**Background**

A flooring plant packs planks in long flat boxes, and people stack them on pallets by hand. An integrator wants a gantry palletizer that takes the boxes from a roller line and stacks them on two pallets on the floor. Each machine is fitted to one customer's hall, and the integrator will buy another make if ours needs rework there.

**Goals**

- Boxes 1.4 to 1.7 m long, 170 mm wide and 50 to 90 mm high, arriving crosswise. Lengths within a layer differ by up to 5 mm.
- Six boxes to a layer, 100 kg at most; two layers a minute.
- One stack on each pallet, up to 1.0 m above the floor. Boxes may overhang the pallet's long sides by 150 mm.
- No box may drop more than 30 mm, or fall when power or air fails. The lids cannot carry a box.
- Works cost below €80,000 at 12 machines a year.

**Constraints**

- Floor area 10 x 7.5 m, headroom 3.5 m. No lift on site above 2 t.
- Pallets 2100 x 1450 x 120 mm, moved by low-lift trucks that need an opening 2 m wide and 1.6 m high.
- The feeding line's roller tops are 690 mm above the floor, which may be 8 mm out of level.
- Supply: 400 V three-phase, 32 A; air at 6 bar.
- Indoors, wood dust, two shifts.
- Guards to ISO 13857, safety distances to ISO 13855, stop circuit to IEC 60204-1.

The maker is a medium-sized machine builder with machining, sheet metal, welding, painting and assembly shops. Within reach are foundries, forges, moulders, extruders, gear cutters, heat treaters, grinders and dealers in standard components.

---

**What hangs on the machine**

A layer is 6 x 170 = 1020 mm deep and weighs 100 kg. I allow 300 kg for the carriage with its drives and 400 kg for mast and gripper, so 800 kg, or 7.85 kN, travels. These masses are estimates.

**Design decisions**

1. **Move a whole layer.** A trip takes about 18 s: 6.5 s for two travels, 7 s for lifting and lowering, and 4.5 s for gripping and release. Box by box, a layer would take about 110 s against the 30 s allowed.

2. **One beam, closed underneath.** The mast hangs in front of the beam, 543 mm from its middle.
   - A plain H on its side, 440 x 300 mm, would twist about 0.06 rad at mid-span (torsion constant 1.8 million mm⁴), or some 110 mm at pallet height.
   - Two plain beams with the mast between them avoid the twist, but need a second ground track.
   - A 15 mm sole plate closes the lower trough into a box. The torsion constant rises to about 185 million mm⁴ and the error falls to about 1 mm. This costs less than a second track.
   - Bending: 7850 x 8500³ / (48 x 210,000 x 180 million) = 2.7 mm.

3. **Pallets 5280 mm apart, infeed between them.** Over the conveyor, the open gripper reaches 1.38 m to each side with its hooks swung out. A stack of 1.7 m boxes begins at 2.64 − 0.85 = 1.79 m. With the mast up, the hooks' soles are 1195 mm above the floor and clear a 1.0 m stack.

4. **Carry the boxes from below.** A clamp on the ends would grip only the longest of six unequal boxes. Each jaw therefore carries a 75 x 50 x 5 mm angle. Its upright squares the ends and its toe reaches 70 mm under them, so a box 5 mm short still rests on it. Open toes stand 1940 mm apart.

5. **Hold without air.** Half a layer, 490 N, and two pads that press on the boxes, 320 N, load the toe at most 175 mm from the hook shaft and ask 142 N m. The 100 mm cylinder gives 390 N m with the hook swung in. Its end lock holds 5.4 kN, where 142 / 0.089 = 1.6 kN is needed. If the jaw cylinder's full 1.87 kN stayed in the boxes, 262 mm below the shaft, the lock would need 7.1 kN, so the jaws square them with less: a regulator gives them 1.5 bar for closing, or 470 N. That is well below (390 − 142) / 0.262 = 947 N, since each start and stop of the lift adds to the 142 N m, and it still slides a whole layer on the combs at a friction of 0.4, which takes 390 N. The cylinder's own friction leaves little over, so the cartons' friction must be measured and the pressure set by it. The lock then needs (142 + 123) / 0.089 = 3.0 kN. A spring-shut clamp holds each jaw's push rod with 5 kN. Jaws, hooks and blades run on air because servo axes there would strain the cost aim.

6. **Make room under the layer.** The boxes overhang the 1020 mm bed, so two combs beside it lift them 90 mm off the rollers. The 5 mm toes and two flat blades then enter below them. The blades steady the middle of the boxes. Each bends about 7 mm under 100 N at its tip, so the hooks remain the main support. Without air a raised layer would sink 90 mm onto the rollers. The lifter therefore has an end lock for 5.4 kN at the top, where layer, table and combs weigh 1.9 kN. On the way it also needs a piloted check valve at its port, to keep the air under its piston; none is drawn there yet.

7. **Release in turn.** The layer stops 25 mm above the pallet, with the unloaded blades 8 mm clear of the boards. Rubber pads press on the two outermost boxes while the blades swing out. The jaws then draw back one after the other.

8. **Travel.** A 14 N m servo, a 5:1 reducer and a 45 mm pinion radius give 14 x 5 x 0.88 / 0.045 = 1370 N, or 1.7 m/s² on 800 kg.
   - Top speed is 1.0 m/s, a limit set in the servo drive. Each end buffer takes 850 J. At the motor's full 1.4 m/s the moving energy would be ½ x 800 x 1.4² = 784 J, and with the drive pushing at its peak of 4100 N over 80 mm, 784 + 328 = 1112 J would arrive. At 1.0 m/s it is 400 + 328 = 728 J, and a layer takes only 1 s longer.
   - Four size 35 blocks run on rails 240 mm apart. The mast hangs 380 mm from one pair of blocks and 455 mm from the other, so the overhang pulls the more loaded upper block with 7850 x 323 / 240 x 455 / 835 = 5.8 kN.

9. **Lift.** Mast, gripper and layer weigh 4.9 kN. A 19 N m servo, 12:1 and a 37.5 mm radius give 4990 N at rated torque, which would leave almost nothing to accelerate with. An air counterbalance adds 980 N, leaving 1.07 kN, or 2.1 m/s² on 500 kg. The rotor's inertia acts like some 400 kg more, for which the motor briefly goes above rated torque. The brake needs 4905 x 0.0375 / 12 = 15 N m with no air and has 32 N m. Both axes use the same size of worm reducer.

10. **Fit the line on site.** The bed stands on M16 jack screws, with about 9 mm of setting each way, and on levelling feet. Two driven zones part the layer from the boxes behind it. At 63 rpm and 18:9 teeth, the 60 mm rollers run at 0.4 m/s.

11. **Stop for people.** The curtains stand 650 mm from the nearest outrigger; 1600 mm/s x 0.37 s asks 590 mm. Either curtain or stop button removes torque from all four drives and shuts off the air.

12. **Cables.** The main loom runs inside the beam, up through its web and round a cable chain in the upper trough. A second chain follows the mast. Power and encoder lines have separate cables.

**Making twelve a year**

- Frames are sawn tube and laser-cut plate, welded and painted. No piece that we make needs a mould or die of its own.
- Beam, mast and gripper frame are straightened after welding. Their rail seats are then ground and drilled, because welding would spoil a seat finished earlier.
- Pinions are hobbed on their shafts, case-hardened and ground.
- Jaw plates and hangers are 6061 aluminium, to save moving mass.
- Bought: rails, racks, reducers, motors, cylinders, rollers, chains, curtains and controls.

**Putting it up, and service**

1. Bolt the end frames, middle frame and long ties together, then anchor them.
2. Set lifter, conveyor and combs.
3. Lift the beam on, then fit rails, rack and buffers.
4. Hang the carriage with its mast. Fit the drives and set the mesh with jack screws.
5. Bolt on the gripper, built on a bench.
6. Fit curtains, console and guards; test the stop circuit.

A roller lifts out after two end screws. Before work on the lift drive, the mast must be let down on its stop. Over a stack it can't reach the stop, and the brake comes off with the drive, so the raised mast is locked by a 16 mm pin of 42CrMo4 from the service kit. It goes in from behind, through the carriage plate into the lower stop lug. Over the 34 mm between them, the mast's 4.9 kN bends the pin with 4905 x 0.034 = 167 N m, or 415 MPa, against a yield point of 750 MPa.

**Check against the brief**

The model that follows doesn't yet contain the guards and the tunnel asked for under ISO 13857 below. They bear on safety, so its release waits for them.

- Box lengths: met; open toes clear 1.7 m boxes by 120 mm a side, and shut toes clear the combs by 45 mm at 1.4 m.
- Box width and height: met; the hook bars are 1140 mm long for a 1020 mm layer. The pads' faces travel from 105.5 down to 45.5 mm above the toes. Pad contact at 50 and 90 mm is to be tested.
- Unequal lengths: met, with at least 65 mm of toe under each end.
- 100 kg layer: beam, drives and hook locks are sized for it; the whole load path is to be tested.
- Two layers a minute: about 18 s a layer by calculation; to be tested.
- Stack of 1.0 m: met, with 183 mm below the blades. Overhang of 1.7 m boxes: met, 125 mm.
- Drop: 25 mm on the pallet if the floor is level, but missed where it lies 8 mm low, with 33 mm against 30 mm. The set-down height must be set for each pallet place: 4 of the 5 mm of travel left below it bring the drop there to 29 mm. On later layers it depends on the boxes' true height and is to be tested.
- Holding without power or air: hooks, jaws and lifter to be tested, with the squaring push limited to 470 N. Their locks are sized for it, but below its end lock the lifter misses it until it has the check valve.
- Works cost: not costed; this must be done before release. The single beam, the air-driven gripper and the tool-free pieces serve it.
- Space: met as drawn, 8.98 x 6.51 m and 3.06 m high; the guards and tunnel still to come must fit in the metre left each way.
- Heaviest lift: met, the bare beam at about 1.6 t.
- Truck opening: met, 3.0 m between curtains and 1.75 m under the panel above them.
- Roller height and floor level: met, 690 mm with 9 mm of setting.
- Supply: met, 8 kW of the 22 kW that 32 A give, and 6 bar.
- Dust and two shifts: sealed roller bearings and wipers on the blocks; to be tested. The life of blocks, racks and reducers is still to be worked out.
- ISO 13857: missed. Guards end at 1465 mm and the infeed is open below 845 mm, so today the site must fence the end, rear and infeed sides. We must instead supply taller guards there and above the desk, close the ways in under them and round the conveyor, and add a tunnel for the boxes, all worked out from the standard, at some cost.
- ISO 13855: to be tested. The 650 mm suffices for reaching through if the measured stop time is 0.37 s or less. Only 650 − 592 = 58 mm would be left for reaching over the curtains' upper end at 1750 mm, so a fixed panel on the front tie closes the space above, up to 2015 mm. Over an edge 2000 mm high, ISO 13857 asks at most 600 mm.
- IEC 60204-1: category 0 stop; to be tested.

Trade-offs I accept, and one that I don't:

- No partition stands between the bays, so changing one pallet stops both.
- There is no axis across the beam, so about half a metre of pallet stays bare at each end.
- Not accepted but open: the pads of both jaws press on the same two outermost boxes, so the four between can be dragged along. A presser across all six must be designed, and release must be tried with the customer's cartons.

design.py (build123d, millimetres) builds the pieces and their assembly, and ends with product, the parts list, where each made piece names the folder of its shop programs. Its other words: bodies: what moves as one, the first standing still; joins: how the copies of a body hold; joints: a tree, each at 0 in the pose drawn; stops: copies that meet at the end of a range; loops: pins that close a linkage; couples: gears, screws, belts and cables; cables: drawn only; order: each copy with the way it comes from, and how far; show: about six seconds of the product at work; stands: false if it is held, hung or bolted down; mounted: what a wall, door or bench holds; carries: the load of its use; yearly: how many are made in a year; spec: the ratings, loads, sizes and flows of such a product; drives: what moves each axis; tools: tool points with their payload. Part 1 of 7:

FILE: design.py
"""Two-axis gantry palletizer for boxed flooring: roller infeed, hook gripper, two floor stations."""

import math

from build123d import *


X, Y, Z = Vector(1, 0, 0), Vector(0, 1, 0), Vector(0, 0, 1)
TOP, FRONT, SIDE = Plane.XY, Plane.XZ, Plane.YZ
CUT = Mode.SUBTRACT
BOTH = (-1, 1)


def grid(wide, high, u=0, v=0):
    """The four corners of a rectangle about (u, v)."""
    return [(u + i * wide / 2, v + k * high / 2) for i in BOTH for k in BOTH]


def row(count, pitch, middle=0):
    return [middle + (k - (count - 1) / 2) * pitch for k in range(count)]


def ring(count, diameter, start=0):
    turns = [math.radians(start + 360 * k / count) for k in range(count)]
    return [(diameter / 2 * math.cos(a), diameter / 2 * math.sin(a)) for a in turns]


# Metric threads: pitch, clearance hole (ISO 273), heads and nuts
PITCH = {4: 0.7, 5: 0.8, 6: 1, 8: 1.25, 10: 1.5, 12: 1.75, 16: 2, 20: 2.5}
CLEAR = {4: 4.5, 5: 5.5, 6: 6.6, 8: 9, 10: 11, 12: 13.5, 16: 17.5, 20: 22}
CAP_HEAD = {4: (7, 3), 5: (8.5, 4), 6: (10, 5), 8: (13, 6), 10: (16, 8), 12: (18, 10)}  # ISO 4762: diameter, key
HEXAGON = {6: (10, 4, 5.2), 8: (13, 5.3, 6.8), 10: (16, 6.4, 8.4), 12: (18, 7.5, 10.8), 16: (24, 10, 14.8), 20: (30, 12.5, 18)}  # flats, head, nut
VENT = 5  # lets the air out of a tube that is welded shut
GROUND = 0.5  # what grinding takes off a rail seat once its piece is welded and straightened; the mill is too short for them

# End frames
POST_X, POST_Y = 4250, 1425
POST, POST_WALL, POST_CORNER = 250, 6, 20
FOOT_L, FOOT_W, FOOT_T = 480, 280, 20
ANCHORS = grid(390, 170)  # for M20 floor anchors; the site sets them, and they are left out
FRAME_TOP, END_BEAM_H, END_CAP_T = 1950, 150, 6
POST_TOP = FRAME_TOP - END_BEAM_H
END_BEAM_L = 2 * POST_Y + POST - 2 * END_CAP_T
POST_FACE_X, POST_FACE_Y = POST_X - POST / 2, POST_Y - POST / 2
LOW_TIE, TIE_WALL = 80, 4
END_TIE_X, END_TIE_Z = 4310, 175

# Long ties, middle frame and braces
TIE, TIE_Y, TIE_Z = 100, 1450, 1875
JOINT_L, JOINT_W, JOINT_PLATE_T, JOINT_PAD_T = 200, 120, 12, 15
JOINT_T = JOINT_PLATE_T + JOINT_PAD_T
JOINT_BOLTS = grid(160, 70)
TIE_HALF = POST_FACE_X - JOINT_T  # two lengths, butt welded: the saw takes 6 m
MID_POST, MID_FRONT_X, MID_REAR_X, MID_POST_Z = 120, 980, 1315, 70
MID_POST_TOP = TIE_Z - TIE / 2 - JOINT_T
SHOE_L, SHOE_W, SHOE_T, SHOE_H = 185, 110, 12, 210
SHOE_ANCHORS = [(95, -34), (95, 34)]  # for M12 floor anchors, likewise
LOWER_Z, UPPER_Z = 150, 395
BEARER_TOP = UPPER_Z + LOW_TIE / 2
SIDE_TIE_Y0, SIDE_TIE_Y1 = -TIE_Y + MID_POST / 2, TIE_Y - LOW_TIE / 2
SIDE_TIE_Y = (SIDE_TIE_Y0 + SIDE_TIE_Y1) / 2
BEARER_L, BEARER_Y = 2 * MID_FRONT_X - LOW_TIE, (-760, 260)
LIGHT_BEARER, LIGHT_BEARER_Y = 50, 660
STRUT_Y, TRUNKING_Y, TRUNKING_WALL = 680, 1150, 2
BRACE, BRACE_Y, BRACE_Z, BRACE_ANGLE = 50, 1440, 150, 30
BRACE_X0, BRACE_X1 = MID_REAR_X + MID_POST / 2 + JOINT_T, POST_FACE_X - JOINT_T
BRACE_RISE = (BRACE_X1 - BRACE_X0) * math.tan(math.radians(BRACE_ANGLE))

# Guards: width, height, tube
GUARD_GAP, GUARD_WALL, GUARD_Z = 25, 3, 855
END_GUARD = (2 * POST_FACE_Y - 2 * GUARD_GAP, 1220, 50)
REAR_GUARD = (POST_FACE_X - MID_REAR_X - MID_POST / 2 - 2 * GUARD_GAP, 1220, 50)
INFEED_GUARD, INFEED_GUARD_Z = (2 * MID_REAR_X - MID_POST - 2 * GUARD_GAP, 620, 50), 1155
DESK_GUARD, DESK_GUARD_Y, DESK_GUARD_Z = (2 * MID_FRONT_X - MID_POST - 2 * GUARD_GAP, 390, 40), -1460, 1265
GUARD_ANGLE, GUARD_ANGLE_T, GUARD_SCREW_OFF = 50, 5, 25
LONG_ANGLE, SHORT_ANGLE = 800, 300
LONG_ANGLE_SCREWS, SHORT_ANGLE_SCREWS = row(2, 700), row(2, 220)
MESH_PITCH, MESH_WIRE = (100, 50), 3
# Light curtains, from 250 above the floor; they stand 650 from the outrigger, and ISO 13855 asks 1600 mm/s x 0.37 s to stop = 590
CURTAIN, CURTAIN_L, CURTAIN_Y, CURTAIN_Z = 30, 1500, -1478, 1000
CURTAIN_SCREWS = row(2, CURTAIN_L - 60)
CURTAIN_PANEL_T, CURTAIN_PANEL_TOP = 3, 2015  # over an edge at 2000, ISO 13857 asks at most 600 to the outrigger
STOP_BOX_Z, STOP_BOX_PAD_T, STOP_BOX_SCREWS = 1250, 6, row(2, 86)  # second stop button, at the infeed

# Main beam: an H on its side. Heights count from its web, depths from its front face
BEAM_Y, BEAM_Z, BEAM_W, BEAM_H = 270, 2040, 440, 300
BEAM_HALF = 3950  # welded from flats in two lengths
FLANGE_T, WEB_T, BEAM_END_T = 20, 12, 20
BEAM_MID_Y, BEAM_INSIDE = BEAM_Y + BEAM_W / 2, BEAM_W - 2 * FLANGE_T
SOLE_L, SOLE_T, DIAPHRAGM_T, DIAPHRAGM_X = 3790, 15, 10, row(8, 1080)  # they close the lower trough into a box that takes the twist of the head
SEAT_T, SEAT_X0, SEAT_X1 = 20, BEAM_HALF + BEAM_END_T, 4345
SEAT_BOLTS = grid(110, 340) + [(0, -80), (0, 80)]
SEAT_DOWELS = [(0, -170), (0, 170)]
STRAP, STRAP_X = 25, (1550, 2870)
DOUBLER_L, DOUBLER_T = 125, 6
TRACK_X, TRACK_Y, X_RAIL_L, X_RAIL_Z = -60, BEAM_Y + GROUND, 3600, 120
DATUM_PIN, DATUM_PROUD, DATUM_PITCH, DATUM_AT_JOINT = 8, 6, 500, 50  # the upper rail rests on a row of pins, the lower on two at its joint
BUFFER_X, BUFFER_T, BUFFER_Z, BUFFER_OUT = 3560, 80, 20, 65
BUFFER_ANGLE, BUFFER_ANGLE_W, BUFFER_ANGLE_T, BUFFER_GUSSET_T = 120, 140, 15, 10  # sized for 55 kN, which 785 J in the buffer give; 800 kg at 1000 mm/s and the push of the drive bring 728 J
BUFFER_BOLTS, BUFFER_DOWELS, BUFFER_SCREWS = grid(50, 70, 70), [(45, 0), (95, 0)], row(2, 70)
CAM, CAM_Z, CAM_SINK = 22, -70, 13.44  # square bar that passes 3 from the switches, countersunk for ISO 10642 M6
ZONE_CAM_X, ZONE_CAM_L, ZONE_CAM_SCREWS = -1810, 3120, row(5, 750)
LIMIT_CAM_X, LIMIT_CAM_L, LIMIT_CAM_SCREWS = 2940, 120, row(2, 80)
WEB_WINDOW_X, LOOM_Z = 470, -65

# Profile rails (ISO 12090): width, height, hole pitch, screw, grip under its head
RAIL = {35: (34, 29, 80, 8, 17), 30: (28, 26, 80, 8, 14), 20: (20, 17.5, 60, 5, 9)}
# Their blocks: width, length, height over the rail seat, screw pattern, screw, thread depth
RUNNER = {35: (70, 112, 55, grid(50, 50), 8, 12), 30: (60, 97, 45, grid(40, 40), 8, 17), 20: (44, 77, 30, grid(36, 32), 5, 7)}

# Racks and pinions: module 3, 20 degrees (DIN 867)
MODULE, PRESSURE_ANGLE, BACKLASH = 3, 20, 0.25
TOOTH = math.pi * MODULE
RACK, RACK_LINE, RACK_SCREW_Z, RACK_SCREW_PITCH, RACK_GRIP = 29, 26, 10, 250, 20
X_RACK_L, Z_RACK_L = 744 * TOOTH, 120 * TOOTH
X_RACK_SCREWS, Z_RACK_SCREWS = row(28, RACK_SCREW_PITCH), row(5, RACK_SCREW_PITCH)
X_RACK_DOWELS, Z_RACK_DOWELS = [k * x for k in BOTH for x in (250, 1500, 2000, 3250)], row(2, 750)  # two in each length, reamed once it is aligned
X_TEETH, Z_TEETH, PINION_W = 30, 25, 30
X_PINION_R, Z_PINION_R = MODULE * X_TEETH / 2, MODULE * Z_TEETH / 2
X_RATIO, Z_RATIO = 5, 12

# Carriage: measured from the mast axis, at the height of the beam's web
HEAD_X, HEAD_Y = 40, -53
CARRIAGE_T, CARRIAGE_X0, CARRIAGE_X1, CARRIAGE_Z0, CARRIAGE_Z1 = 25 - GROUND, -720, 520, -170, 210
CARRIAGE_BACK = TRACK_Y - RUNNER[35][2] - HEAD_Y
CARRIAGE_FACE = CARRIAGE_BACK - CARRIAGE_T
TONGUE_W, TONGUE_Z, APRON_X, APRON_Z = 280, -295, 350, -205
X_RUNNERS = [(x, k * X_RAIL_Z) for x in (-380, 455) for k in BOTH]
Z_RAIL_X, Z_RUNNER_Z, RISER_W = 90, (-250, -120), 60  # 20 of rail is left beyond the blocks when a bumper is met
Z_RUNNERS = [(k * Z_RAIL_X, z) for k in BOTH for z in Z_RUNNER_Z]
X_TRAVEL, Z_TRAVEL, Z_OVERRUN = 2750, 1060, 10
STRIKER_L, STRIKER_T, STRIKER_Z, STRIKER_SCREWS, STRIKER_DOWEL = 270, 20, -5, (15, 65), 40
STRIKER_X = [TRACK_X + k * (BUFFER_X - X_TRAVEL - STRIKER_L) - HEAD_X for k in BOTH]
SWITCH_SCREWS = [(-12, 0), (12, 0)]
X_SWITCHES = [(-690, -76), (200, -76)]  # the second on a cam without the first means overtravel, at either end
Z_SWITCHES = [(0, -275), (0, -80)]  # mast up, which frees the travel, and mast at its lowest
STOP_Z, STOP_H, STOP_L, STOP_SCREWS = -170, 60, 95, (-26, 26)
BUMPER_D, BUMPER_H, BUMPER_Y = 70, 40, 180  # each stops the loaded mast from full speed
TIE_BRACKET_X, TIE_BRACKET_T, TIE_BRACKET_SCREWS = -215, 6, [(-262, -20), (-262, 40), (-262, 100)]
DECK_Z, DECK_T, DECK_POST_X, DECK_POST_T, DECK_POST_SCREWS = 326, 6, 300, 8, [(250, 185), (300, 185), (350, 185)]
DECK_BOXES = [(220, 390), (325, 165)]
BOX_L, BOX_W, BOX_H, BOX_SCREWS = 170, 110, 65, [(0, -95), (0, 95)]

# Drives: each has its output along z, its mounting face at z = 0 and its motor toward +x
X_DRIVE, X_DRIVE_Y = (-580, 17), 165
Z_DRIVE, Z_DRIVE_Y = (265, -75), 63
WORM_Y, WORM_Z, REDUCER_L, REDUCER_SEAT, REDUCER_HALF, INPUT_X = -110, -90, 165, 142, 126, 160
REDUCER_SCREWS, REDUCER_TOP = [(-95, 95), (95, 95), (-100, -55), (100, -55)], 167
REDUCER_PILOT, OUTPUT_BORE = 130, 40
MOUNT, MOUNT_T, MOUNT_BORE = 260, 20, 134  # the reducer shifts on it by the play round its four screws, which sets the backlash of the pinion
STANDOFF_L, STANDOFF_T, STANDOFF_X, STANDOFF_SCREWS = 150, 25, 50, row(2, 60)  # three walls round the pinion, open toward the rack
SETTING_LUG, SETTING_LUG_W, SETTING_OFF, SETTING_Z, SETTING_SCREW_L = 20, 40, 30, -18, 40  # two jack screws set the mesh and take the forces of the teeth
X_STANDOFF, Z_STANDOFF = CARRIAGE_FACE - X_DRIVE_Y - MOUNT_T, CARRIAGE_FACE - Z_DRIVE_Y - MOUNT_T
X_PINION_AT, Z_PINION_AT, COLLAR_D, JOURNAL_D, JOURNAL_L = 126, 45, 50, 39.98, 164
RELIEF_W, RELIEF_D = 3, 39
KEY_W, KEY_H, KEY_L, KEY_DEPTH, KEY_AT = 12, 8, 100, 5, -80  # DIN 6885 A
END_WASHER_D, END_WASHER_T, LOCK_WASHER_T, END_THREAD = 60, 6, 2, 26
ADAPTER_D, ADAPTER_T, ADAPTER_SPIGOT, ADAPTER_BOLTS = 250, 20, 180, ring(4, 215)  # IEC 60072 flange FF215
MOTOR, MOTOR_PILOT, MOTOR_SCREWS, MOTOR_FLANGE_T, MOTOR_SHAFT = 150, 130, ring(4, 165, 45), 14, 28  # IEC 60072 flange FF165
X_STACK, Z_STACK, BRAKE_L, ENCODER_L = 120, 160, 50, 30
X_RACK_X = HEAD_X + X_DRIVE[0] + 51 * TOOTH
X_RACK_Z = X_DRIVE[1] - X_PINION_R - RACK_LINE

# Mast: measured from the lower end of its tube
MAST, MAST_WALL, MAST_L, MAST_Z = 250, 6, 1400, 1650
MAST_FLANGE, MAST_FLANGE_T = 280, 20
MAST_SCREWS = [(x, y) for x in row(3, 85) for y in row(3, 85) if x or y]
MAST_DOWELS = [(-42.5, -85), (42.5, 85)]
PAD_T, RAIL_PAD_W, RIB_X = 15, 40, 90
Z_RAIL_Y = MAST / 2 + PAD_T - GROUND
RISER = CARRIAGE_FACE - Z_RAIL_Y - RUNNER[30][2]
FIN_Y, FIN_T = 95, 12
Z_RACK_X = Z_DRIVE[0] - Z_PINION_R - RACK_LINE
Z_RACK_Z = BEAM_Z + Z_DRIVE[1] - 5 * TOOTH + Z_RACK_L / 2 - MAST_Z
LUG_W, LUG_H, LUG_L, LUG_PAD_H = 104, 50, 70, 120
SERVICE_PIN_X = -35  # a loose pin of 16, through the carriage plate into the lower lug, locks the raised mast
LUG_Z = [BEAM_Z + STOP_Z - MAST_Z + k * (STOP_H / 2 + BUMPER_H + LUG_H / 2 + gap) for k, gap in zip(BOTH, (Z_OVERRUN, Z_TRAVEL))]
LUG_PAD_Z = [min(z, MAST_L - LUG_PAD_H / 2) for z in LUG_Z]
COVER_Z, COVER_H, COVER_T, COVER_SCREWS = 375, 440, 6, row(4, 120)
DUCT_X, DUCT_Z, DUCT_L, DUCT_SCREWS = 20, 810, 420, row(2, 360)
CROWN_Y, CROWN_T, CROWN_Z, CROWN_SCREWS = -212, 8, 1240, [(10, -30), (10, 30)]
BALANCER_X, BALANCER_Y, BALANCER, BALANCER_Z, BALANCER_L = -170, -85, 56, 650, 1200
BALANCER_CAP, BALANCER_SCREWS, SLIDER_Z, SLIDER_SCREWS = 40, (-18, 18), 124, row(2, 90)

# Cable chains: width, height, radius of the bend. Each is drawn as its fixed end, its bend, which rolls on at half the speed of the axis,
# and its moving end; the lengths between them are two bands among the cables
CHAIN_WALL, CHAIN_SCREW_IN, CHAIN_LINK = 10, 20, 60
X_CHAIN, X_CHAIN_Y, X_CHAIN_END, X_CHAIN_TOW, X_CHAIN_LOOP, X_CHAIN_HUMP = (150, 44, 100), 465, 340, 120, -2420, 620
X_CHAIN_SOLE = 300
X_CHAIN_STILL = X_CHAIN_LOOP + X_TRAVEL / 2 + X_CHAIN_SOLE + CHAIN_LINK
X_CHAIN_LOW = (WEB_T + X_CHAIN[1]) / 2
X_CHAIN_GLIDE, X_CHAIN_TOP, X_CHAIN_HIGH = X_CHAIN_LOW + X_CHAIN[1] + 1, X_CHAIN_LOW + 2 * X_CHAIN[2], DECK_Z - X_CHAIN[1] / 2
TROUGH_W, TROUGH_H, TROUGH_T, TROUGH_PLAY, TROUGH_X0, TROUGH_X1 = 50, 100, 4, 0.5, -3940, 2950  # higher than both runs of the chain, over the whole travel
TROUGH_L, GLIDE_L, GLIDE_H = (TROUGH_X1 - TROUGH_X0) / 2, TROUGH_X1 - X_CHAIN_END - 5, X_CHAIN[1] + 1
Z_CHAIN, Z_CHAIN_X, Z_CHAIN_LOOP, Z_CHAIN_HEAD = (100, 36, 111), 195, 2880, 2790
Z_CHAIN_Y0 = CROWN_Y + Z_CHAIN[1] / 2
Z_CHAIN_Y1 = Z_CHAIN_Y0 + 2 * Z_CHAIN[2]
Z_GUIDE_FOOT, Z_GUIDE_OPEN, Z_GUIDE_T = BEAM_Z + Z_DRIVE[1] + REDUCER_TOP, 80, 3
Z_CHAIN_FOOT, Z_GUIDE_SCREWS = Z_GUIDE_FOOT + Z_GUIDE_OPEN + 10, [(172, -2), (218, -2)]
Z_GUIDE_HEEL, GUIDE_PLAY, GUIDE_PIN, GUIDE_PINS = Z_CHAIN_Y1 + Z_CHAIN[1] / 2 + Z_GUIDE_T, 0.5, 8, (-45, -15)

# Gripper: measured from the underside of its frame
GRIP_Z, GRIP_BAR, GRIP_WALL, GRIP_L, GRIP_BAR_Y = 1555, 60, 5, 1840, 290
GRIP_W, GRIP_CROSS_X, GRIP_END_X, GRIP_PLATE_T = 2 * GRIP_BAR_Y + GRIP_BAR, 190, (GRIP_L - GRIP_BAR) / 2, 15
GRIP_TOP = GRIP_BAR + GRIP_PLATE_T
JAW_RAIL_X, JAW_RAIL_L = 540, 760
JAW_OPEN, JAW_STROKE, JAW_SHUT = 1145, 500, (0, 500)
RAM, RAM_X, RAM_Y, RAM_Z, RAM_CAP, RAM_L = 75, 210, -195, 140, 40, 621  # ISO 15552, bore 63
RAM_SCREWS, RAM_FOOT_T, RAM_FOOT_SCREWS = grid(56.5, 56.5), 6, [(58, -24), (58, 24)]
SHOULDER_X, ROD_THREAD, ROD_PITCH, ROD_NUT_T = 173, 32, 1.5, 8  # M16 x 1.5, with a thin nut on each side of the yoke
YOKE_X, YOKE_T, PUSH_ROD_Y, PUSH_ROD_D = SHOULDER_X - ROD_NUT_T, 15, -265, 25
CLAMP_X, CLAMP_L, CLAMP_W, CLAMP_H, CLAMP_SCREWS = 205, 70, 52, 90, grid(20, 38, -15)  # locks the push rod at the length of the boxes
LUG_X, LUG_T, LUG_FOOT_SCREWS = -340, 20, (-232, -188)
PUSH_ROD_L = JAW_OPEN + LUG_X - LUG_T / 2 - YOKE_X
SHELF_T, SHELF_SCREWS = 8, [(x, y) for x in (-GRIP_END_X, -GRIP_CROSS_X) for y in (0, 100)]
VALVES_AT, VALVE_SCREWS, GRIP_BOX_AT = (-370, 0), [(-110, 0), (110, 0)], (-700, 0)
VALVE_ROW = row(9, 21)
BULKHEAD_PORTS = [(-55, 65), (0, 90), (55, 65), (0, 50)]
BULKHEAD_T, BULKHEAD_X, BULKHEAD_Y, GROMMET_HOLE = 4, 862, -20, 14
BULKHEAD_SCREWS = [(895, y) for y in row(2, 140, BULKHEAD_Y)]
RECEIVER_X, RECEIVER_Y, RECEIVER_SCREWS = -400, -303, row(2, 290)

# Jaws: measured from the hook shaft, x outward
SHAFT_Z, SHAFT_D, SHAFT_FIT, SHAFT_L = -70, 22, 0.1, 1140
JAW_T, JAW_EDGE, JAW_W = 15, -25, 1060
JAW_TOP = GROUND - SHAFT_Z - RUNNER[20][2]
JAW_RUNNERS = [(x, k * GRIP_BAR_Y) for x in (-400, -270) for k in BOTH]
HANGER_T, HANGER_FOOT, HANGER_Y, HANGER_SCREWS = 20, 18, (-400, -135, 135, 400), (-80, -50)
BUSH_D, BUSH_PRESS, BUSH_FLANGE_D, BUSH_FLANGE_T, LEAD_IN = 28, 0.06, 36, 3, 1
BUSH_BORE = SHAFT_D + 0.1  # closes by the press
ARM_T, ARM_PLAY = 15, 1
HOOK_TOE, HOOK_FENCE, HOOK_BAR_T, HOOK_HEEL, HOOK_DROP = 75, 50, 5, 100, 290  # an angle: its thin toe carries the boxes and its upright squares their ends
ARM_Y = [0] + [y + math.copysign(HANGER_T / 2 + BUSH_FLANGE_T + ARM_PLAY + ARM_T / 2, y) for y in HANGER_Y]
HOOK_SWING, HOOK_OPEN = 65, (0, 0)
LEVER, LEVER_ANGLE, SWING_PIVOT = 90, 20, (-313, -32)
SWING_BORE, SWING_BODY, SWING_NOSE = 100, 115, 209  # ISO 21287
SWING_PORTS, CHECK_VALVE_H = (60, SWING_NOSE - 14), 22
PIN_D, PIN_FIT, FORK_W, FORK_GAP, CLIP_D, CLIP_T = 16, 0.05, 32, 16.2, 12, 1.3  # DIN 71752 clevis, long; groove for DIN 6799
PIN_GRIP, PIN_HEAD_D, PIN_HEAD_T, PIN_TIP = FORK_W + 0.3, 22, 4, 4
EYE_SCREWS = grid(50, 44)
PRESSER_AT, PRESSER_D, PRESSER_L, PRESSER_STROKE, PRESSER_SCREWS = [(-160, -380), (-160, 380)], 50, 195, 60, ring(3, 68)  # for boxes 50 to 90 high

# Outriggers and blades: the front one
WING_X, WING_T, WING_Y, WING_TOP, WING_FLOOR_Z, WING_FLOOR_T = (-250, -36), 8, -760, 70, -210, 10
WING_RIDGE, WING_KNEE, WING_COVER_T = (-GRIP_W / 2 - 90, 110), (WING_Y + 130, WING_TOP), 2
BLADE_AT, BLADE_L, BLADE_T, BLADE_ANGLE, LINER_T = (-320, -690), 740, 12, 76, 5
BLADE_Z = SHAFT_Z - HOOK_DROP + HOOK_BAR_T - LINER_T
TURNER_H, TURNER_SCREWS, BLADE_SCREWS, LINER_SCREWS = 150, grid(84, 84), grid(30, 30), row(3, 290, 400)

# Conveyor
ROLLER_D, ROLLER_Z, ROLLER_AXLE, ROLLER_PITCH, ROLLER_X = 60, 660, 15, 80, (-445, 435)
ROLLER_Y = row(66, ROLLER_PITCH, 1860)
LAGGED_ROLLER = 29  # the first of the feed zone
BED_W, BED_H, BED_BOX, BED_FLANGE, BED_T, BED_Y, BED_L = 1020, 130, 60, 70, 4, 1850, 5340
BED_TOP = ROLLER_Z + ROLLER_D / 2 - 5  # the boxes overhang both sides
BED_Z, BED_ENDS, BED_INSIDE = BED_TOP - BED_H, row(2, BED_L, BED_Y), (BED_BOX - BED_W / 2, BED_W / 2 - BED_T)
BED_TIE_D, BED_TIE_Y, BED_TIE_Z, KEY_HOLE = 20, (-690, 300, 1300, 2600, 3400, 4180), 600, 16
BED_BAR, BED_BARS = 20, {"Splice bar": (1260, 1900), "Tail bar": (3950, 4250)}
# Two zones, each with its own motor: the layer zone takes six boxes, counted as they come, while the feed zone holds the rest back.
# In each a chain runs under the sprockets on plastic rails, round two idlers, and down in a loop round its motor's sprocket
SPROCKET_R, IDLER_R, MOTOR_SPROCKET_R, LINK_H, LINK_W = 14.5, 28, 32.5, 9, 17  # chain 08B on 9, 16 and 18 teeth
CHAIN_X, ZONE_Y, STATION_Y = 478, [(-780, 1460), (1540, 4420)], (1120, 3020)
UPPER_RUN = ROLLER_Z - SPROCKET_R - LINK_H  # undersides of the two runs
IDLER_Z = UPPER_RUN - IDLER_R
LOWER_RUN = IDLER_Z - IDLER_R - LINK_H
SNUB_Y, SNUB_Z = MOTOR_SPROCKET_R + LINK_H + IDLER_R, LOWER_RUN - IDLER_R
IDLER_AXLE_D, IDLER_BOSS_L = 25, 16
TRAY_W, TRAY_H, TRAY_CAP_T, STATION_W = 55, 90, 3, 240
SKIRT_X = BED_INSIDE[1] - TRAY_W + BED_T  # the face toward the chain
TRAY_Y = list(zip([BED_ENDS[0]] + [y + STATION_W / 2 for y in STATION_Y], [y - STATION_W / 2 for y in STATION_Y] + [BED_ENDS[1]]))
CHAIN_RAIL_L, CHAIN_RAIL_W, CHAIN_RAIL_T, CHAIN_RAIL_SCREWS = 680, 40, 12, row(2, 380)
CHAIN_RAILS = [(y, UPPER_RUN) for y in row(3, CHAIN_RAIL_L, 360) + row(4, CHAIN_RAIL_L, 2980)] + [(y, LOWER_RUN) for y in (-320, 360, 2200, 3760)]
MOTOR_PLATE_T, MOTOR_PLATE_Z, GEARMOTOR_Z, GEARMOTOR_SCREWS, TAKE_UP = 10, 362, 480, ring(4, 130), (-30, 5)  # the slots take up 70 of chain, over five links
CHAIN_GUARD_Z, CHAIN_GUARD_T, CHAIN_GUARD_SCREWS = 370, 2, [(-95, 410), (95, 410)]
COUNTER_Y = ZONE_Y[0][1]  # looks up between two rollers
JACK_X, JACK_Y, JACK, JACK_H, JACK_CAP_T, JACK_LUG_T = 545, (BEARER_Y[0], LIGHT_BEARER_Y, TIE_Y), 60, 65, 15, 6
LEG, LEG_Y, LEG_Z, LEG_PLUG_T, STAND_TIE, STAND_TIE_Z = 80, (2265, 3720), 75, 15, 60, (160, 370)
LEG_X = (BED_W - LEG) / 2
LEG_PLATE_T, LEG_SCREWS = 8, grid(110, 24, 0, 45)
RIVET_NUT_D, RIVET_NUT_L = 11, 14  # M8, for the thin walls of both sides
END_STOP_Y, END_STOP_W, END_STOP_H, END_STOP_T, END_STOP_SCREW, ARRIVAL_Z = -602.5, 35, 50, 5, (480, 20), 30
LIFTER_Y, LIFTER_STROKE, LIFTER_Z, LIFTER_T, LIFTER_X = -90, 100, 490, 10, 590
TABLE_RIB_H, TABLE_RIB_Y = 50, 255
LIFTER_BASE_T, LIFTER_FEET, LIFTER_SCREWS = 15, grid(160, 240), grid(60, 150)
LIFTER_BASE_Z, AIR_UNIT_Y = UPPER_Z - LOW_TIE / 2, -570
AIR_UNIT_SCREWS = grid(150, 110)
COMB_X, COMB_W, COMB_T, COMB_L, COMB_TOP, COMB_Y = 515, 70, 8, 1360, 780, -100
CHEEK_L, CHEEK_SCREWS, CHEEK_SCREW_Z = 600, row(4, 130), 625  # the cheeks sink past the rear bearer

# Sensors on the frame
EYE_Y, EYE_Z, FINGER_T, FINGER_SCREWS = 30, 55, 6, [(-30, -15), (-30, 15)]
SLIDE_ROD, SLIDE_FIT, SLIDE_UP, SLIDE_T, ROD_BLOCK, ROD_BLOCK_SCREWS = 16, 0.06, 24, 6, 20, (-16, 16)
SLIDER_L, SLIDER_TOP, SLIDER_EYE = 120, 51, (45, -5)
ENTRY_EYE_Y, ENTRY_EYE_Z, ENTRY_EYE_D, ENTRY_REFLECTOR_Y = -1522, 700, 18, -1512
MARKER_X, MARKER_Y, MARKER_L, MARKER_H, MARKER_AT = 4150, -730, 720, 150, -190
GAUGE_X, GAUGE_Y, GAUGE_L, GAUGE_H, GAUGE_AT = 1008, -140, 2460, 60, -660
TOWER_PAD_T, TOWER_SCREWS, TOWER_POLE, LAMP_D, LAMP_H = 8, ring(4, 70, 45), 360, 66, 62

# Console: measured from the middle of its lower front edge
CONSOLE_Y, CONSOLE_Z, CONSOLE_W, CONSOLE_D, CONSOLE_FRONT = -1945, 120, 1820, 500, 770
SHEET, CORNER_R, RETURN = 2, 12, 50
DESK_L, DESK_T, DESK_ANGLE = 400, 3, 25
DESK_RUN = DESK_L * math.cos(math.radians(DESK_ANGLE))
CONSOLE_H = CONSOLE_FRONT + DESK_L * math.sin(math.radians(DESK_ANGLE))
HANGER_BAR_Y, HANGER_BAR_T, HANGER_BAR_SCREWS = 465, MID_FRONT_X - (MID_POST + CONSOLE_W) / 2, row(4, 260, 470)
DOOR_W, DOOR_H, DOOR_D, DOOR_X, DOOR_Z, DOOR_GAP = 824, 700, 18, 438, 372, 1
HINGE_X, HINGE_Y, HINGE_Z, LATCH_X, LATCH_SCREWS = 858, -12, row(2, 520, DOOR_Z), 85, row(2, 130)
DOOR_LAP, PEG_D, PEG_L = 20, 20, 26
PEGS = [(360, k * (DOOR_H / 2 - DOOR_LAP - PEG_D / 2 - 2)) for k in BOTH]  # they reach into the opening, so a shut door cannot be lifted off its pins
LID_T, LID_SCREWS = 3, [(-778, 120), (778, 120), (-712, 300), (712, 300)]
LID_STRIP, LID_STRIP_T, LID_DIVIDER_X, LID_DIVIDER_Y, LID_HEADER_L = 20, 2, 352, (115, 356), 1520
PANEL_AT, PANEL_CUT, SCREEN, SCREEN_ROOM, STOP_BUTTON_AT = (0, 240), (320, 200), (250, 160), 1.5, (-285, 150)
BUTTONS_AT, BUTTON_HOLE = [(-275, 295), (255, 155), (255, 225), (255, 295)], 22.5  # IEC 60947-5-1
ISOLATOR_AT, ISOLATOR_SCREWS, GLAND_AT = (300, 637), row(2, 60), (415, 505)
BOARD_X, BOARD_Z, BOARD_W, BOARD_H, BOARD_T, BOARD_STAND = 435, 375, 700, 600, 5, 20
BOARD_SCREWS, DIN_RAIL_Y, DIN_RAIL_L, DIN_SCREWS = grid(660, 560), (190, 0, -190), 600, row(2, 570)
DUCT_Y, WIRE_DUCT_SCREWS, EARTH_AT = (95, -95), row(2, 500), (0, -280)
MODULE_SIZES = {"Breaker": (54, 90, 75, 3), "Contactor": (45, 85, 95, 4), "Power supply": (65, 125, 125, 4), "Controller": (300, 100, 80, 24),
                "Safety relay": (90, 100, 115, 12), "Brake relay": (16, 80, 70, 2), "Terminal row": (480, 60, 48, 40)}  # width, height, depth, terminals
AMPLIFIER_X, INVERTER_X, RESISTOR_X, DRIVE_Y = (-240, -100), (30, 140), 260, 40
AMPLIFIER_SCREWS, INVERTER_SCREWS, RESISTOR_SCREWS = row(2, 270), row(2, 200), row(2, 340)
ENTRY_AT, ENTRY_CUT, FAN_AT, FAN_CUT = (620, 42), (280, 60), [(-600, 800), (600, 800)], 125
LOOM_AT, LOOM_PITCH, LOOM_CABLES = -60, 13, {0: 11, 1: 8, 2: 9, 4: 11, 5: 8}  # in the cable entry: lanes of the main loom and their diameters
LEAD_AT, LEAD_PITCH, LEAD_DROP, LEAD_CABLES = -25, 9, 8, [5] * 11 + [10, 5, 10, 5, 5, 7, 5]  # and the leads to the frame
STUD_L, DOOR_STUD_X = 14, 365

# Pallets
PALLET_X, PALLET_W, PALLET_L, STRINGER_H, PLANK_T = 2640, 1450, 2100, 80, 20


# ---------------------------------------------------------------- features


def span(size):
    """(from, to); a single number is a width about zero."""
    return size if isinstance(size, tuple) else (-size / 2, size / 2)


def block(x, y, z, mode=Mode.ADD):
    ends = [sorted(span(size)) for size in (x, y, z)]
    with Locations(tuple(sum(e) / 2 for e in ends)):
        Box(*(e[1] - e[0] for e in ends), mode=mode)


def at(origin, up=Z, x=None):
    """A place whose own z points along up."""
    return Location(Plane(origin=origin, x_dir=x or (Y if abs(up.X) > 0.9 else X), z_dir=up))


def on_x(x, points):
    return [(x, y, z) for y, z in points]


def on_y(y, points):
    return [(x, y, z) for x, z in points]


def on_z(z, points):
    return [(x, y, z) for x, y in points]


def about(centres, pattern):
    return [(u + du, v + dv) for u, v in centres for du, dv in pattern]


def boss(d, starts, way, length, mode=Mode.ADD):
    with Locations(*[at(start, way) for start in starts]):
        Cylinder(d / 2, length, align=(Align.CENTER, Align.CENTER, Align.MIN), mode=mode)


def holes(d, mouths, way, depth):
    boss(d, mouths, way, depth, CUT)


def round_z(d, z0, z1, mode=Mode.ADD):
    boss(d, [(0, 0, z0)], Z, z1 - z0, mode)


def round_x(d, x0, x1, mode=Mode.ADD, y=0, z=0):
    boss(d, [(x0, y, z)], X, x1 - x0, mode)


def blind_thread(size, mouths, way, depth):
    """A tapped hole, its core drilled three pitches deeper and ending in the drill's point."""
    core, deep = round(size - PITCH[size] + 0.01, 1), depth + 3 * PITCH[size]
    holes(size, mouths, way, depth)
    holes(core, mouths, way, deep)
    with Locations(*[at(Vector(mouth) + way * deep, way) for mouth in mouths]):
        Cone(core / 2, 0, 0.3 * core, align=(Align.CENTER, Align.CENTER, Align.MIN), mode=CUT)


def blind_fit(d, mouths, way, depth):
    """A reamed hole that ends in the drill's point."""
    holes(d, mouths, way, depth)
    with Locations(*[at(Vector(mouth) + way * depth, way) for mouth in mouths]):
        Cone(d / 2, 0, 0.3 * d, align=(Align.CENTER, Align.CENTER, Align.MIN), mode=CUT)


def outline(plane, corners, radius=0):
    with BuildSketch(plane) as sketch:
        Polygon(*corners, align=None)
        if radius:
            fillet(sketch.vertices(), radius)
    return sketch.sketch


def rectangle(plane, wide, high, radius=0, centres=((0, 0),)):
    with BuildSketch(plane) as sketch:
        with Locations(*centres):
            RectangleRounded(wide, high, radius) if radius else Rectangle(wide, high)
    return sketch.sketch


def hollow(plane, wide, high, wall, radius=None):
    """The section of a cold-formed tube."""
    radius = radius or 2.5 * wall
    with BuildSketch(plane) as sketch:
        RectangleRounded(wide, high, radius)
        RectangleRounded(wide - 2 * wall, high - 2 * wall, radius - wall, mode=CUT)
    return sketch.sketch


def angle(plane, wide, high, wall, radius=0):
    """An L with its heel at the origin; with a radius it is folded from sheet."""
    u, v = math.copysign(wall, wide), math.copysign(wall, high)
    with BuildSketch(plane) as sketch:
        Polygon((0, 0), (wide, 0), (wide, v), (u, v), (u, high), (0, high), align=None)
        if radius:
            fillet(sketch.vertices().sort_by_distance((u, v, 0))[0], radius)
            fillet(sketch.vertices().sort_by_distance((0, 0, 0))[0], radius + wall)
    return sketch.sketch


def hexagon(flats):
    with BuildSketch() as sketch:
        RegularPolygon(flats / 2, 6, major_radius=False)
    return sketch.sketch


def turned(corners):
    """Half the section of a round piece about z, as (radius, z)."""
    return outline(FRONT, corners)


# ---------------------------------------------------------------- standard parts


def cap_screw(size, length):
    head, key = CAP_HEAD[size]
    with BuildPart() as p:
        revolve(turned([(0, -length), (size / 2 - 0.5, -length), (size / 2, 0.5 - length), (size / 2, 0), (head / 2, 0), (head / 2, 0.9 * size), (0.45 * head, size), (0, size)]), Axis.Z)
        extrude(Pos(0, 0, size) * hexagon(key), -0.55 * size, mode=CUT)
    return p.part


def hex_bolt(size, length):
    flats, head, _ = HEXAGON[size]
    with BuildPart() as p:
        extrude(hexagon(flats), head)
        round_z(size, -length, 0)
    return p.part


def hex_nut(size):
    flats, _, high = HEXAGON[size]
    with BuildPart() as p:
        extrude(hexagon(flats), high)
        round_z(size, 0, high, CUT)
    return p.part


def make_rod_nut():
    with BuildPart() as p:
        extrude(hexagon(HEXAGON[16][0]), ROD_NUT_T)
        round_z(16, 0, ROD_NUT_T, CUT)
    return p.part


def button_screw(size, length):
    with BuildPart() as p:
        revolve(turned([(0, -length), (size / 2, -length), (size / 2, 0), (0.875 * size, 0), (0.875 * size, 0.1 * size), (0.7 * size, 0.35 * size), (0.36 * size, 0.55 * size), (0, 0.55 * size)]), Axis.Z)
        extrude(Pos(0, 0, 0.55 * size) * hexagon(0.6 * size), -0.35 * size, mode=CUT)
    return p.part


def countersunk_screw(size, length):
    with BuildPart() as p:
        revolve(turned([(0, -length), (size / 2, -length), (size / 2, -0.62 * size), (1.12 * size, 0), (0, 0)]), Axis.Z)
        extrude(hexagon(0.6 * size), -0.4 * size, mode=CUT)
    return p.part


def set_screw(size, length):
    with BuildPart() as p:
        round_z(size, -length, 0)
        extrude(hexagon(size / 2), -size / 2, mode=CUT)
    return p.part


def stud(size, length):
    with BuildPart() as p:
        round_z(size, -length, 0)
    return p.part


def dowel(d, length):
    with BuildPart() as p:
        round_z(d, 0, length)
        chamfer(p.edges().filter_by(GeomType.CIRCLE), d / 10)
    return p.part


def make_pin_clip():
    with BuildPart() as p:
        round_z(23, 0, CLIP_T)
        round_z(CLIP_D, 0, CLIP_T, CUT)
        block((0, 12), 0.84 * CLIP_D, (0, CLIP_T), CUT)
    return p.part


# ---------------------------------------------------------------- end frames


def make_foot_plate():
    with BuildPart() as p:
        extrude(rectangle(TOP, FOOT_L, FOOT_W, 20), FOOT_T)
        holes(CLEAR[20], on_z(0, ANCHORS), Z, FOOT_T)
        round_z(60, 0, FOOT_T, CUT)  # grout hole
    return p.part


def make_foot_gusset():
    with BuildPart() as p:
        extrude(outline(FRONT, [(12, 0), (100, 0), (100, 15), (15, 150), (0, 150), (0, 12)]), 6, both=True)
    return p.part


def corner_post(inward, front):
    """Stands on its foot plate; z = 0 is the floor. The cell lies toward inward along x."""
    with BuildPart() as p:
        extrude(hollow(TOP.offset(FOOT_T), POST, POST, POST_WALL, POST_CORNER), POST_TOP - FOOT_T)
        way = -Y if front else Y
        holes(6, [(0, -way.Y * POST / 2, GUARD_Z + z) for z in LONG_ANGLE_SCREWS], way, POST_WALL)
        if front:
            holes(6, [(inward * POST / 2, CURTAIN_Y + POST_Y, CURTAIN_Z + z) for z in CURTAIN_SCREWS], -inward * X, POST_WALL)
            holes(4, [(inward * POST / 2, ENTRY_REFLECTOR_Y + POST_Y, ENTRY_EYE_Z + z) for z, _ in SWITCH_SCREWS], -inward * X, POST_WALL)
        else:
            holes(6, [(inward * POST / 2, TIE_Y - POST_Y, GUARD_Z + z) for z in LONG_ANGLE_SCREWS], -inward * X, POST_WALL)
    return p.part


def make_front_left_post():
    return corner_post(1, True)


def make_front_right_post():
    return corner_post(-1, True)


def make_rear_left_post():
    return corner_post(1, False)


def make_rear_right_post():
    return corner_post(-1, False)


def make_end_beam():
    with BuildPart() as p:
        extrude(hollow(FRONT, POST, END_BEAM_H, POST_WALL), END_BEAM_L / 2, both=True)
        holes(24, on_z(END_BEAM_H / 2, about([(0, BEAM_MID_Y)], SEAT_BOLTS)), -Z, POST_WALL)
        holes(VENT, [(0, 0, -END_BEAM_H / 2)], Z, POST_WALL)
    return p.part


def make_end_cap():
    with BuildPart() as p:
        extrude(rectangle(TOP, POST, END_BEAM_H, 2.5 * POST_WALL), END_CAP_T)
    return p.part


def plain_tube(side, wall, length):
    """A square tube along x, about its middle."""
    with BuildPart() as p:
        extrude(hollow(SIDE, side, side, wall), length / 2, both=True)
        holes(VENT, [(0, 0, -side / 2)], Z, wall)
    return p.part


def low_tie(length, finger_x):
    """Carries the bracket of the pallet sensor, or of its reflector."""
    with BuildPart() as p:
        extrude(hollow(FRONT, LOW_TIE, LOW_TIE, TIE_WALL), length / 2, both=True)
        holes(4, [(0, finger_x + v, LOW_TIE / 2) for _, v in FINGER_SCREWS], -Z, TIE_WALL)
        holes(VENT, [(0, 0, -LOW_TIE / 2)], Z, TIE_WALL)
    return p.part


def make_end_tie():
    return low_tie(2 * POST_FACE_Y, EYE_Y)


def make_beam_pad():
    with BuildPart() as p:
        extrude(rectangle(TOP, 190, BEAM_W, 5), SEAT_T)
        holes(20, on_z(0, SEAT_BOLTS), Z, SEAT_T)
        holes(12, on_z(0, SEAT_DOWELS), Z, SEAT_T)
    return p.part


def make_joint_pad():
    with BuildPart() as p:
        extrude(rectangle(TOP, JOINT_L, JOINT_W, 8), JOINT_PAD_T)
        holes(12, on_z(0, JOINT_BOLTS), Z, JOINT_PAD_T)
    return p.part


def make_joint_plate():
    with BuildPart() as p:
        extrude(rectangle(TOP, JOINT_L, JOINT_W, 8), JOINT_PLATE_T)
        holes(CLEAR[12], on_z(0, JOINT_BOLTS), Z, JOINT_PLATE_T)
    return p.part


# ---------------------------------------------------------------- ties and middle frame


def make_long_tie():
    return plain_tube(TIE, TIE_WALL, TIE_HALF)


def make_curtain_panel():
    """Closes the space above the light curtains. It is cut out round the joints of the tie, and its corner post stands at x = 0."""
    low, high = CURTAIN_Z + CURTAIN_L / 2 - TIE_Z, CURTAIN_PANEL_TOP - TIE_Z
    at_post, at_pad = (MID_FRONT_X + half + 2 - POST_FACE_X for half in (MID_POST / 2, JOINT_L / 2))
    under_pad, under_end, at_end = MID_POST_TOP - 2 - TIE_Z, -JOINT_W / 2 - 2, -JOINT_T - 2
    with BuildPart() as p:
        extrude(outline(TOP, [(at_post, low), (-2, low), (-2, under_end), (at_end, under_end), (at_end, high), (at_pad, high), (at_pad, under_pad), (at_post, under_pad)]), CURTAIN_PANEL_T)
    return p.part


def front_middle_post(inward):
    with BuildPart() as p:
        extrude(hollow(TOP.offset(MID_POST_Z), MID_POST, MID_POST, POST_WALL), MID_POST_TOP - MID_POST_Z)
        guard_y = DESK_GUARD_Y + DESK_GUARD[2] / 2 + GUARD_SCREW_OFF + TIE_Y
        holes(6, [(inward * MID_POST / 2, guard_y, DESK_GUARD_Z + z) for z in SHORT_ANGLE_SCREWS], -inward * X, POST_WALL)
        holes(6, [(-inward * MID_POST / 2, CURTAIN_Y + TIE_Y, CURTAIN_Z + z) for z in CURTAIN_SCREWS], inward * X, POST_WALL)
    return p.part


def make_left_middle_post():
    return front_middle_post(1)


def make_right_middle_post():
    return front_middle_post(-1)


def make_rear_middle_post():
    with BuildPart() as p:
        extrude(hollow(TOP.offset(MID_POST_Z), MID_POST, MID_POST, POST_WALL), MID_POST_TOP - MID_POST_Z)
        holes(6, [(MID_POST / 2, 0, GUARD_Z + z) for z in LONG_ANGLE_SCREWS], -X, POST_WALL)
        holes(6, [(-MID_POST / 2, 0, INFEED_GUARD_Z + z) for z in SHORT_ANGLE_SCREWS], X, POST_WALL)
    return p.part


def make_shoe_plate():
    with BuildPart() as p:
        extrude(rectangle(TOP, SHOE_L, SHOE_W, 8, [((SHOE_L - MID_POST) / 2, 0)]), SHOE_T)
        holes(CLEAR[12], on_z(0, SHOE_ANCHORS), Z, SHOE_T)
    return p.part


def make_shoe_upright():
    with BuildPart() as p:
        block((0, SHOE_T), 80, (0, SHOE_H))
    return p.part


def make_rear_cross_tie():
    """The upper one carries the sensor that counts the boxes."""
    with BuildPart() as p:
        add(plain_tube(LOW_TIE, TIE_WALL, 2 * MID_REAR_X - MID_POST))
        holes(4, on_z(LOW_TIE / 2, about([(0, COUNTER_Y - TIE_Y)], SWITCH_SCREWS)), -Z, TIE_WALL)
    return p.part


def make_lower_side_tie():
    return low_tie(SIDE_TIE_Y1 - SIDE_TIE_Y0, EYE_Y - SIDE_TIE_Y)


def make_upper_side_tie():
    return plain_tube(LOW_TIE, TIE_WALL, SIDE_TIE_Y1 - SIDE_TIE_Y0)


def make_side_strut():
    with BuildPart() as p:
        extrude(hollow(TOP, 40, 120, TIE_WALL), (UPPER_Z - LOWER_Z - LOW_TIE) / 2, both=True)
        holes(VENT, [(0, 60, 0)], -Y, TIE_WALL)
    return p.part


def make_bearer():
    return plain_tube(LOW_TIE, TIE_WALL, BEARER_L)


def make_light_bearer():
    return plain_tube(LIGHT_BEARER, TIE_WALL, BEARER_L)


def make_trunking():
    with BuildPart() as p:
        extrude(hollow(SIDE, 80, 50, TRUNKING_WALL), 1100, both=True)
    return p.part


def make_brace():
    length, slant = (BRACE_X1 - BRACE_X0) / math.cos(math.radians(BRACE_ANGLE)), BRACE * math.tan(math.radians(BRACE_ANGLE))
    with BuildPart() as p:
        extrude(hollow(SIDE, BRACE, BRACE, GUARD_WALL), length / 2 + BRACE, both=True)
        mitres = [(i * length / 2 + k * slant, k * BRACE) for i, k in ((-1, -1), (1, -1), (1, 1), (-1, 1))]
        extrude(outline(TOP, mitres), BRACE, both=True, mode=Mode.INTERSECT)
        holes(VENT, [(0, -BRACE / 2, 0)], Y, GUARD_WALL)
    return p.part


# ---------------------------------------------------------------- guards


def guard_bar(length, side):
    """Mitred at both ends; its long edge is at +y."""
    with BuildPart() as p:
        extrude(hollow(SIDE, side, side, GUARD_WALL), length / 2, both=True)
        mitres = [(i * ((length - side) / 2 + k * side), k * side) for i, k in ((-1, -1), (1, -1), (1, 1), (-1, 1))]
        extrude(outline(TOP, mitres), side, both=True, mode=Mode.INTERSECT)
        holes(VENT, [(0, 0, -side / 2)], Z, GUARD_WALL)
    return p.part


def wire_mesh(wide, high, side):
    """Welded mesh that fills a frame. Its wires are square and lie in one plane."""
    sizes = (wide - 2 * side, high - 2 * side)
    counts = [round(size / pitch) for size, pitch in zip(sizes, MESH_PITCH)]
    steps = [(size - MESH_WIRE) / count for size, count in zip(sizes, counts)]
    window = Wire.make_rect(steps[0] - MESH_WIRE, steps[1] - MESH_WIRE)
    windows = [Pos(x, y) * window for x in row(counts[0], steps[0]) for y in row(counts[1], steps[1])]
    with BuildPart() as p:
        add(Solid.extrude(Face(Wire.make_rect(*sizes), windows), Z * MESH_WIRE), clean=False)
    return p.part


def make_end_guard_rail():
    return guard_bar(END_GUARD[0], END_GUARD[2])


def make_rear_guard_rail():
    return guard_bar(REAR_GUARD[0], REAR_GUARD[2])


def make_guard_stile():
    return guard_bar(*END_GUARD[1:])


def make_infeed_guard_rail():
    return guard_bar(INFEED_GUARD[0], INFEED_GUARD[2])


def make_infeed_guard_stile():
    return guard_bar(*INFEED_GUARD[1:])


def make_desk_guard_rail():
    return guard_bar(DESK_GUARD[0], DESK_GUARD[2])


def make_desk_guard_stile():
    return guard_bar(*DESK_GUARD[1:])


def make_end_mesh():
    return wire_mesh(*END_GUARD)


def make_rear_mesh():
    return wire_mesh(*REAR_GUARD)


def make_infeed_mesh():
    return wire_mesh(*INFEED_GUARD)


def make_desk_mesh():
    return wire_mesh(*DESK_GUARD)


def guard_angle(length, screws):
    with BuildPart() as p:
        extrude(angle(SIDE, GUARD_ANGLE, GUARD_ANGLE, GUARD_ANGLE_T), length / 2, both=True)
        holes(CLEAR[6], [(x, 0, GUARD_SCREW_OFF) for x in screws], Y, GUARD_ANGLE_T)
    return p.part


def make_long_guard_angle():
    return guard_angle(LONG_ANGLE, LONG_ANGLE_SCREWS)


def make_short_guard_angle():
    return guard_angle(SHORT_ANGLE, SHORT_ANGLE_SCREWS)


def make_light_curtain():
    with BuildPart() as p:
        extrude(rectangle(SIDE, CURTAIN, CURTAIN, 4, [(0, CURTAIN / 2)]), CURTAIN_L / 2, both=True)
        holes(CLEAR[6], [(x, 0, 0) for x in CURTAIN_SCREWS], Z, CURTAIN)
    return p.part


def spacer(d, bore, length):
    with BuildPart() as p:
        round_z(d, 0, length)
        chamfer(p.edges().filter_by(GeomType.CIRCLE), 0.5)
        round_z(bore, 0, length, CUT)
    return p.part


def make_stop_box_pad():
    with BuildPart() as p:
        extrude(rectangle(TOP, 70, 110, 8), STOP_BOX_PAD_T)
        holes(5, [(0, y, 0) for y in STOP_BOX_SCREWS], Z, STOP_BOX_PAD_T)
    return p.part


def make_stop_box():
    with BuildPart() as p:
        extrude(rectangle(TOP, 68, 68, 6), 55)
        block(24, 100, (0, 3))
        holes(22, [(0, 0, 55)], -Z, 22)
        holes(CLEAR[5], [(0, y, 0) for y in STOP_BOX_SCREWS], Z, 3)
    return p.part


# ---------------------------------------------------------------- main beam and track


def rail_holes(size, length):
    return row(math.ceil(length / RAIL[size][2]), RAIL[size][2])


UNDER_RAIL = RAIL[35][0] / 2 + DATUM_PIN / 2

DATUM_PINS = ([(TRACK_X + i * X_RAIL_L / 2 + x, X_RAIL_Z - UNDER_RAIL) for i in BOTH for x in row(8, DATUM_PITCH)]
              + [(TRACK_X + i * DATUM_AT_JOINT, -X_RAIL_Z - UNDER_RAIL) for i in BOTH])
TRACK_DOWELS = DATUM_PINS + [(X_RACK_X + x, X_RACK_Z + RACK_SCREW_Z) for x in X_RACK_DOWELS]


def at_buffer(side, points):
    return [(TRACK_X + side * (BUFFER_X + BUFFER_T + x), BUFFER_Z + z) for x, z in points]


def front_flange(side):
    """One half, ground on its face, tapped and reamed for rails, rack, cams and buffer. The middle of the beam is at x = 0."""
    own = lambda points: on_y(0, [(x, z) for x, z in points if side * x > 0])
    with BuildPart() as p:
        block((0, side * BEAM_HALF), (GROUND, FLANGE_T), BEAM_H)
        rails = [(TRACK_X + i * X_RAIL_L / 2 + x, k * X_RAIL_Z) for i in BOTH for k in BOTH for x in rail_holes(35, X_RAIL_L)]
        rack = [(X_RACK_X + x, X_RACK_Z + RACK_SCREW_Z) for x in X_RACK_SCREWS]
        cams = [(ZONE_CAM_X + x, CAM_Z) for x in ZONE_CAM_SCREWS] + [(LIMIT_CAM_X + x, CAM_Z) for x in LIMIT_CAM_SCREWS]
        holes(8, own(rails + rack + TRACK_DOWELS), Y, FLANGE_T)
        holes(6, own(cams), Y, FLANGE_T)
        holes(12, own(at_buffer(side, BUFFER_BOLTS + BUFFER_DOWELS)), Y, FLANGE_T)
    return p.part


def make_left_front_flange():
    return front_flange(-1)


def make_right_front_flange():
    return front_flange(1)


def make_rear_flange():
    with BuildPart() as p:
        Box(BEAM_HALF, FLANGE_T, BEAM_H)
    return p.part


def make_left_web():
    with BuildPart() as p:
        block((-BEAM_HALF, 0), BEAM_INSIDE, WEB_T)
    return p.part


def make_right_web():
    chain_y = X_CHAIN_Y - BEAM_MID_Y
    with BuildPart() as p:
        block((0, BEAM_HALF), BEAM_INSIDE, WEB_T)
        extrude(rectangle(TOP, 100, 110, 20, [(WEB_WINDOW_X, chain_y)]), WEB_T, both=True, mode=CUT)  # cable way
        holes(6, [(X_CHAIN_END - CHAIN_SCREW_IN, chain_y + y, WEB_T / 2) for y in chain_screws(X_CHAIN)], -Z, WEB_T)
    return p.part
